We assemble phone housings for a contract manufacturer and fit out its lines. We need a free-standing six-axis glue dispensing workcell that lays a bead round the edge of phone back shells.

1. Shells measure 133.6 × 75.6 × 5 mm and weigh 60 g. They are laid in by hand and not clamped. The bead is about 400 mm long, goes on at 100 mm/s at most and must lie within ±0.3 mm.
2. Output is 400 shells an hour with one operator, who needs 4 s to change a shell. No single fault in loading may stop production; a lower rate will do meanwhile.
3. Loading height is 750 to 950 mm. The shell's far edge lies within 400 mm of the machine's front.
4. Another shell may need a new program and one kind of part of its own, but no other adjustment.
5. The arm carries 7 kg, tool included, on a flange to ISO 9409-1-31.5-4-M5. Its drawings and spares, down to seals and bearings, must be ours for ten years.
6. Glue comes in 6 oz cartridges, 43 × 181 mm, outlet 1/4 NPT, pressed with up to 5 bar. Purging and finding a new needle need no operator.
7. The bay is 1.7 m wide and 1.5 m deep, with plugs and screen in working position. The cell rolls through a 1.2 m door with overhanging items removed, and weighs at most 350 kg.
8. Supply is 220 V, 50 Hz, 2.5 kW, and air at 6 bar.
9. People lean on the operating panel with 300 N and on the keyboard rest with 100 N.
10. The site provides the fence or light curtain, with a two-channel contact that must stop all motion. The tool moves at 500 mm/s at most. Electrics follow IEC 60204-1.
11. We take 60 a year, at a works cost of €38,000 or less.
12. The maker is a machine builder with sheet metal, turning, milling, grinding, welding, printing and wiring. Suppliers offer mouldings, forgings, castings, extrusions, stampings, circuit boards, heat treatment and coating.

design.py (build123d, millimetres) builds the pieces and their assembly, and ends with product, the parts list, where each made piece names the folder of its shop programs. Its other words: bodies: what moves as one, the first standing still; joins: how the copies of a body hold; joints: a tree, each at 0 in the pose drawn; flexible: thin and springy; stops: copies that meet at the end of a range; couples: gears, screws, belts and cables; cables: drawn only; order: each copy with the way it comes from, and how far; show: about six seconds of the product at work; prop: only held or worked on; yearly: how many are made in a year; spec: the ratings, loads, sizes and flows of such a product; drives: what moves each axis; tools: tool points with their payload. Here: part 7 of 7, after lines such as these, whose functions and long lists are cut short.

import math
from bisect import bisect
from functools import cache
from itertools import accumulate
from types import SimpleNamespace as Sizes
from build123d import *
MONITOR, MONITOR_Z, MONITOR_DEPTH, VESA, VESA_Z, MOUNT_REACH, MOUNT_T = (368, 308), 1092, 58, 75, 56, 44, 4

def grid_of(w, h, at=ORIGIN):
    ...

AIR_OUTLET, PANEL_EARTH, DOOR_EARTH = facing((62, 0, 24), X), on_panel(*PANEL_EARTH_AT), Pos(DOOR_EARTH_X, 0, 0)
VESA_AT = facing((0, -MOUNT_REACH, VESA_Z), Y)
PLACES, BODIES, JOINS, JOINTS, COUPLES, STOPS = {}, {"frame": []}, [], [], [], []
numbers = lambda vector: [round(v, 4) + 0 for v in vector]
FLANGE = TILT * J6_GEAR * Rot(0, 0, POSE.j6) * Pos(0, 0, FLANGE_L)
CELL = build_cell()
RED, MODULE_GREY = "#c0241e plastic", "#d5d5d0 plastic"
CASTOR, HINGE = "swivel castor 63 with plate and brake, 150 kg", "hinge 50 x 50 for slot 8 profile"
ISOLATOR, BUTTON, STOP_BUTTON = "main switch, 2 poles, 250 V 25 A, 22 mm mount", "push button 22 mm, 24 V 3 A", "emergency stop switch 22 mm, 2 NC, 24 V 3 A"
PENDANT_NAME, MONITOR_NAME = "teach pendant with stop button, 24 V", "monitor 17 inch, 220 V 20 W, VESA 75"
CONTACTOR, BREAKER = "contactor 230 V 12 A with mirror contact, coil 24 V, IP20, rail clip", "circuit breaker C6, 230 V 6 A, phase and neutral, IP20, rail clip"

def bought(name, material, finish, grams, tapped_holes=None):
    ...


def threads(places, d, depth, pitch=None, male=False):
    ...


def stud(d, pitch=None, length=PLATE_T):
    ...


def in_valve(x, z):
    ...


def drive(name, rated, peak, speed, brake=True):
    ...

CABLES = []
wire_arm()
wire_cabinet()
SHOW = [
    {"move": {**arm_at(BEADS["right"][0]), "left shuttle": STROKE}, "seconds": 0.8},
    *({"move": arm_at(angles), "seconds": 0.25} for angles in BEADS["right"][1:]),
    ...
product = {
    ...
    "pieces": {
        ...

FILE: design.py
        "Door leaf": bought(HINGE, "zinc", "#e6e6e6 paint", 40),
        "Door pull": bought("snap-in flush pull 94 x 56", "ABS", "#d8d8da plastic", 25),
        "Door catch": bought("double magnetic catch for slot 8 profile, 30 N a door", "PA6", "black plastic", 45),
        "Fan": bought("fan 120 x 25 with guard, 24 V 4 W", "PBT-GF30", "black plastic", 160),
        "Mains inlet": bought("snap-in mains inlet C20, 3 poles with earth, with fuse, 250 V 16 A", "PA6-GF30 V0", "black plastic", 60),
        "Air set": bought("air filter regulator with gauge and dump valve, 0.8 MPa, 24 V", "aluminium", "#c9cbcd paint", 620, threads([AIR_OUTLET], 8, 8)),
        "Y fitting": bought("push-in Y fitting M8, two air tubes 4", "brass", "nickel", 10, stud(8)),
        "Isolator": bought(ISOLATOR, "PA6-GF30 V0", "#e8a018 plastic", 110, stud(22, 1, 14)),
        "Isolator knob": bought(ISOLATOR, "PA6-GF30 V0", RED, 25),
        "Button body": bought(BUTTON, "PA6-GF30 V0", "black plastic", 30, stud(22, 1, 14)),
        "Black button": bought(BUTTON, "PC", "#3a3a3a plastic", 3),
        "Green button": bought(BUTTON, "PC", "#2cb52c plastic", 3),
        "Red button": bought(BUTTON, "PC", RED, 3),
        "Stop button body": bought(STOP_BUTTON, "PA6-GF30 V0", "#e8a018 plastic", 40, stud(22, 1, 14)),
        "Stop button": bought(STOP_BUTTON, "PC", RED, 12),
        "Ring nut": bought("ring nut M22 x 1", "PA6", "black plastic", 2, threads([Pos(0, 0, 6)], 22, 6, 1)),
        "Pendant": bought(PENDANT_NAME, "PC-ABS", "#d0d0d0 plastic", 600),
        "Pendant screen": bought(PENDANT_NAME, "glass", "#151515 plastic", 110),
        "Pendant grip": bought(PENDANT_NAME, "PC-ABS", "#454545 plastic", 330),
        "Pendant stop": bought(PENDANT_NAME, "PC", RED, 15),
        "Monitor": bought(MONITOR_NAME, "ABS", "#383838 plastic", 2000, threads(grid_of(VESA, VESA, VESA_AT), 4, 9)),
        "Monitor screen": bought(MONITOR_NAME, "glass", "#1c1c1c plastic", 500),
        "Keyboard": bought("compact wireless keyboard", "ABS", "#383838 plastic", 420),
        "Mouse": bought("wireless mouse", "ABS", "#383838 plastic", 85),
        "Pole plug": bought("tube plug 35", "LDPE", "black plastic", 5),
        "Pole grommet": bought("rubber grommet for a 20 mm hole, 20 x 15, 2 mm wall", "rubber NBR", "black rubber", 2),
        "Pole bush": bought("cable bush 20 x 15, grommet with flange", "PA6", "black plastic", 1.2),
        "Cable tie": bought("black nylon cable tie, 4.8 wide, closed round a link and two cables", "PA66", "black plastic", 0.9),
        "Pivot cap": bought("domed cover cap 38 for a 25 hole", "LDPE", "black plastic", 4),
        "Pivot washer": bought("bronze friction washer 16.5 x 36 x 1", "phosphor bronze", "bronze", 7),
        "Disc spring": bought("disc spring 23 x 8.2 x 0.8, free height 1.55, 600 N at 1.1", "spring steel", "blackened steel", 2.3),
        "Arm controller": bought("six-axis robot controller with drives, 220 V 1500 W", "steel", "#b8bbbd paint", 28000),
        "Vision PC": bought("fanless industrial PC with a PoE+ port, 220 V 90 W", "aluminium", "#303234 paint", 2600),
        "Dispense controller": bought("dispense controller with precision regulator, 220 V 20 W", "steel", "#b8bbbd paint", 1800),
        "Servo drive": bought("servo drive 220 V 200 W with safe torque off, IP20", "aluminium", "#303234 plastic", 800),
        "DIN rail": bought("DIN rail 35 x 7.5", "galvanised steel", "zinc steel", 120),
        "Leakage breaker": bought("leakage breaker, 2 poles, 230 V 16 A 30 mA, IP20, rail clip", "PA6-GF30 V0", MODULE_GREY, 220),
        "Branch breaker": bought(BREAKER, "PA6-GF30 V0", MODULE_GREY, 120),
        "Drive breaker": bought(BREAKER, "PA6-GF30 V0", MODULE_GREY, 120),
        "Mains filter": bought("mains filter 250 V 16 A, IP20, rail clip", "steel", "zinc steel", 300),
        "Contactor": bought(CONTACTOR, "PA6-GF30 V0", MODULE_GREY, 350),
        "Second contactor": bought(CONTACTOR, "PA6-GF30 V0", MODULE_GREY, 350),
        "Power supply": bought("power supply 220 V to 24 V 5 A, IP20, rail clip", "aluminium", "aluminium", 600),
        "Fuse block": bought("fuse block 24 V, four ways of 1 A and 2 A, rail clip", "PA6 V0", MODULE_GREY, 50),
        "Terminal strip": bought("terminal strip, 20 ways with earth, 250 V 24 A, IP20, rail clip", "PA6 V0", MODULE_GREY, 180),
        "PLC": bought("PLC 24 V, 24 inputs, 16 outputs, 2 pulse outputs, rail clip", "PC-ABS V0", "#303234 plastic", 550),
        "Safety relay": bought("two-channel safety relay 24 V, rail clip", "PA6-GF30 V0", "#e8c018 plastic", 200),
        "Guard relay": bought("two-channel safety relay 24 V for a guard or light curtain, rail clip", "PA6-GF30 V0", "#e8c018 plastic", 200),
        "Solenoid valve": bought("solenoid valve 3/2, 24 V 2 W, rail clip", "aluminium", "aluminium", 200),
        "Slot nut": bought("hammer nut M6 for slot 8", "steel", "zinc steel", 4, threads([Pos(0, 0, -1.3)], 6, 7.5)),
        "Clinch nut M6": {"bought": "CLINCH M6"},
        "Clinch stud": {"bought": "STUD M4x10"},
        "Washer M6": {"bought": "ISO7089 M6"},
        "Clinch nut M5": {"bought": "CLINCH M5"},
        "Earth lug": bought("earth ring lug M4, serrated, for 4 mm2", "copper", "tin", 1),
        "Nut M4": {"bought": "ISO4032 M4"},
        "Nut M5": {"bought": "ISO4032 M5"},
        "Nut M6": {"bought": "ISO4032 M6"},
        "Nut M16": {"bought": "ISO4035 M16", "finish": "blackened steel"},
        "Large motor bearing inner ring": bought("sealed ball bearing 6806 C3, 30 x 42 x 7", "bearing steel", "steel", 11),
        "Large motor bearing outer ring": bought("sealed ball bearing 6806 C3, 30 x 42 x 7", "bearing steel", "steel", 15),
        "Medium motor bearing inner ring": bought("sealed ball bearing 6805 C3, 25 x 37 x 7", "bearing steel", "steel", 9),
        "Medium motor bearing outer ring": bought("sealed ball bearing 6805 C3, 25 x 37 x 7", "bearing steel", "steel", 13),
        "Large support bearing inner ring": bought("sealed thin section ball bearing 120 x 136 x 8", "bearing steel", "steel", 60),
        "Large support bearing outer ring": bought("sealed thin section ball bearing 120 x 136 x 8", "bearing steel", "steel", 90),
        "Medium support bearing inner ring": bought("sealed thin section ball bearing 100 x 116 x 8", "bearing steel", "steel", 50),
        "Medium support bearing outer ring": bought("sealed thin section ball bearing 100 x 116 x 8", "bearing steel", "steel", 75),
        "Wrist bearing inner ring": bought("sealed thin section ball bearing 65 x 80 x 7", "bearing steel", "steel", 26),
        "Wrist bearing outer ring": bought("sealed thin section ball bearing 65 x 80 x 7", "bearing steel", "steel", 40),
        "Input bearing inner ring": bought("ball bearing 688 with two contact seals, 8 x 16 x 5", "bearing steel", "steel", 1.3),
        "Input bearing outer ring": bought("ball bearing 688 with two contact seals, 8 x 16 x 5", "bearing steel", "steel", 2.5),
        "Thrust bearing inner ring": bought("angular contact ball bearing 7001, 12 x 28 x 8, matched for light preload", "bearing steel", "steel", 7),
        "Thrust bearing outer ring": bought("angular contact ball bearing 7001, 12 x 28 x 8, matched for light preload", "bearing steel", "steel", 16),
        "End bearing inner ring": {"bought": "BEARING 6000"},
        "End bearing outer ring": {"bought": "BEARING 6000"},
        "Button screw M4x10": {"bought": "ISO7380 M4x10", "finish": "blackened steel"},
        "Button screw M5x8": {"bought": "ISO7380 M5x8", "finish": "blackened steel"},
        "Button screw M5x10": {"bought": "ISO7380 M5x10", "finish": "blackened steel"},
        "Button screw M6x12": {"bought": "ISO7380 M6x12", "finish": "blackened steel"},
        "Button screw M8x12": {"bought": "ISO7380 M8x12", "finish": "blackened steel"},
        "Button screw M8x20": {"bought": "ISO7380 M8x20", "finish": "blackened steel"},
        "Dowel 5x14": {"bought": "ISO2338 5x14"},
        "Dowel 5x20": bought("slip-fit dowel g6 with pulling thread M3, 5 x 20", "bearing steel", "steel", 2.7, threads([Pos(0, 0, 20)], 3, 6)),
        "Dowel 6x16": {"bought": "ISO2338 6x16"},
        "Dowel 6x20": bought("slip-fit dowel g6 with pulling thread M4, 6 x 20", "bearing steel", "steel", 3.8, threads([Pos(0, 0, 20)], 4, 6)),
        "Dowel 8x20": {"bought": "ISO2338 8x20"},
        "Dowel 4x14": {"bought": "ISO2338 4x14"},
        "Base stop pin": bought("hardened dowel ISO 8734, 10 x 30", "bearing steel", "steel", 18),
        "Swing stop pin": bought("hardened dowel ISO 8734, 8 x 30", "bearing steel", "steel", 12),
        "Screw M3x6": {"bought": "ISO4762 M3x6", "finish": "blackened steel"},
        "Screw M3x10": {"bought": "ISO4762 M3x10", "finish": "blackened steel"},
        "Screw M3x12": {"bought": "ISO4762 M3x12", "finish": "blackened steel"},
        "Screw M3x16": {"bought": "ISO4762 M3x16", "finish": "blackened steel"},
        "Screw M3x20": {"bought": "ISO4762 M3x20", "finish": "blackened steel"},
        "Screw M3x25": {"bought": "ISO4762 M3x25", "finish": "blackened steel"},
        "Screw M3x30": {"bought": "ISO4762 M3x30", "finish": "blackened steel"},
        "Screw M3x60": {"bought": "ISO4762 M3x60", "finish": "blackened steel"},
        "Screw M4x8": {"bought": "ISO4762 M4x8", "finish": "blackened steel"},
        "Screw M4x10": {"bought": "ISO4762 M4x10", "finish": "blackened steel"},
        "Screw M4x12": {"bought": "ISO4762 M4x12", "finish": "blackened steel"},
        "Screw M4x16": {"bought": "ISO4762 M4x16", "finish": "blackened steel"},
        "Screw M4x20": {"bought": "ISO4762 M4x20", "finish": "blackened steel"},
        "Screw M4x30": {"bought": "ISO4762 M4x30", "finish": "blackened steel"},
        "Screw M4x100": {"bought": "ISO4762 M4x100", "finish": "blackened steel"},
        "Screw M5x8": {"bought": "ISO4762 M5x8", "finish": "blackened steel"},
        "Screw M5x10": {"bought": "ISO4762 M5x10", "finish": "blackened steel"},
        "Screw M5x12": {"bought": "ISO4762 M5x12", "finish": "blackened steel"},
        "Screw M5x16": {"bought": "ISO4762 M5x16", "finish": "blackened steel"},
        "Screw M5x20": {"bought": "ISO4762 M5x20", "finish": "blackened steel"},
        "Screw M5x30": {"bought": "ISO4762 M5x30", "finish": "blackened steel"},
        "Screw M5x40": {"bought": "ISO4762 M5x40", "finish": "blackened steel"},
        "Screw M6x8": {"bought": "ISO4762 M6x8", "finish": "blackened steel"},
        "Screw M6x12": {"bought": "ISO4762 M6x12", "finish": "blackened steel"},
        "Screw M6x14": {"bought": "ISO4762 M6x14", "finish": "blackened steel"},
        "Screw M6x16": {"bought": "ISO4762 M6x16", "finish": "blackened steel"},
        "Screw M6x20": {"bought": "ISO4762 M6x20", "finish": "blackened steel"},
        "Screw M6x25": {"bought": "ISO4762 M6x25", "finish": "blackened steel"},
        "Screw M6x50": {"bought": "ISO4762 M6x50", "finish": "blackened steel"},
        "Screw M6x90": {"bought": "ISO4762 M6x90", "finish": "blackened steel"},
        "Screw M8x20": {"bought": "ISO4762 M8x20", "finish": "blackened steel"},
        "Screw M8x25": {"bought": "ISO4762 M8x25", "finish": "blackened steel"},
        "Screw M12x50": {"bought": "ISO4762 M12x50", "finish": "blackened steel"},
        "Set screw M3x3": {"bought": "ISO4026 M3x3", "finish": "blackened steel"},
        "Set screw M3x4": {"bought": "ISO4026 M3x4", "finish": "blackened steel"},
        "Set screw M3x6": {"bought": "ISO4026 M3x6", "finish": "blackened steel"},
        "Set screw M4x6": {"bought": "ISO4026 M4x6", "finish": "blackened steel"},
        "Set screw M4x8": {"bought": "ISO4026 M4x8", "finish": "blackened steel"},
        "Set screw M4x10": {"bought": "ISO4026 M4x10", "finish": "blackened steel"},
        "Set screw M8x8": {"bought": "ISO4026 M8x8", "finish": "blackened steel"},
        "Sunk screw M6x16": {"bought": "ISO10642 M6x16", "finish": "blackened steel"},
    },
    "bodies": BODIES,
    "joins": JOINS,
    "joints": JOINTS,
    "couples": COUPLES,
    "stops": STOPS,
    # Each axis is rated by its motor and gearing, or by its reducer where that bears less.
    # The cell has no guard of its own: it works behind the user's fence or light curtain, with the tool held to 500 mm/s
    "drives": [
        drive("j1", 168, 430, 288),
        drive("j2", 168, 430, 240),
        drive("j3", 87, 204, 300),
        drive("j4", 16, 34, 400),
        drive("j5", 15, 29, 405),
        drive("j6", 5.4, 15, 600),
        drive("left shuttle", 360, 1080, 500, brake=False),
        drive("right shuttle", 360, 1080, 500, brake=False),
    ],
    "tools": [{"on": "Tool flange-1", "at": numbers(FLANGE.position), "payload_kg": 7}],
    "cables": CABLES,
    "order": CELL.steps,
    "show": SHOW,
    "spec": {
        "grams": 250000,
        "volts": 220,
        "watts": 2500,
        "mates": [["Tool flange-1", "PCD 31.5"], ["Monitor mount-1", "VESA 75"]],
        "loads": [{"on": "Console hood-1", "newtons": 300}, {"on": "Tray-1", "newtons": 100}, {"in": "Retainer-1", "bar": 5}],
        "flows": [{"of": "glue", "bar": 4, "in": in_valve(20, -11), "out": in_valve(0, -33), "bore": 3}],  # from the hose's port to the needle's seat
    },
}
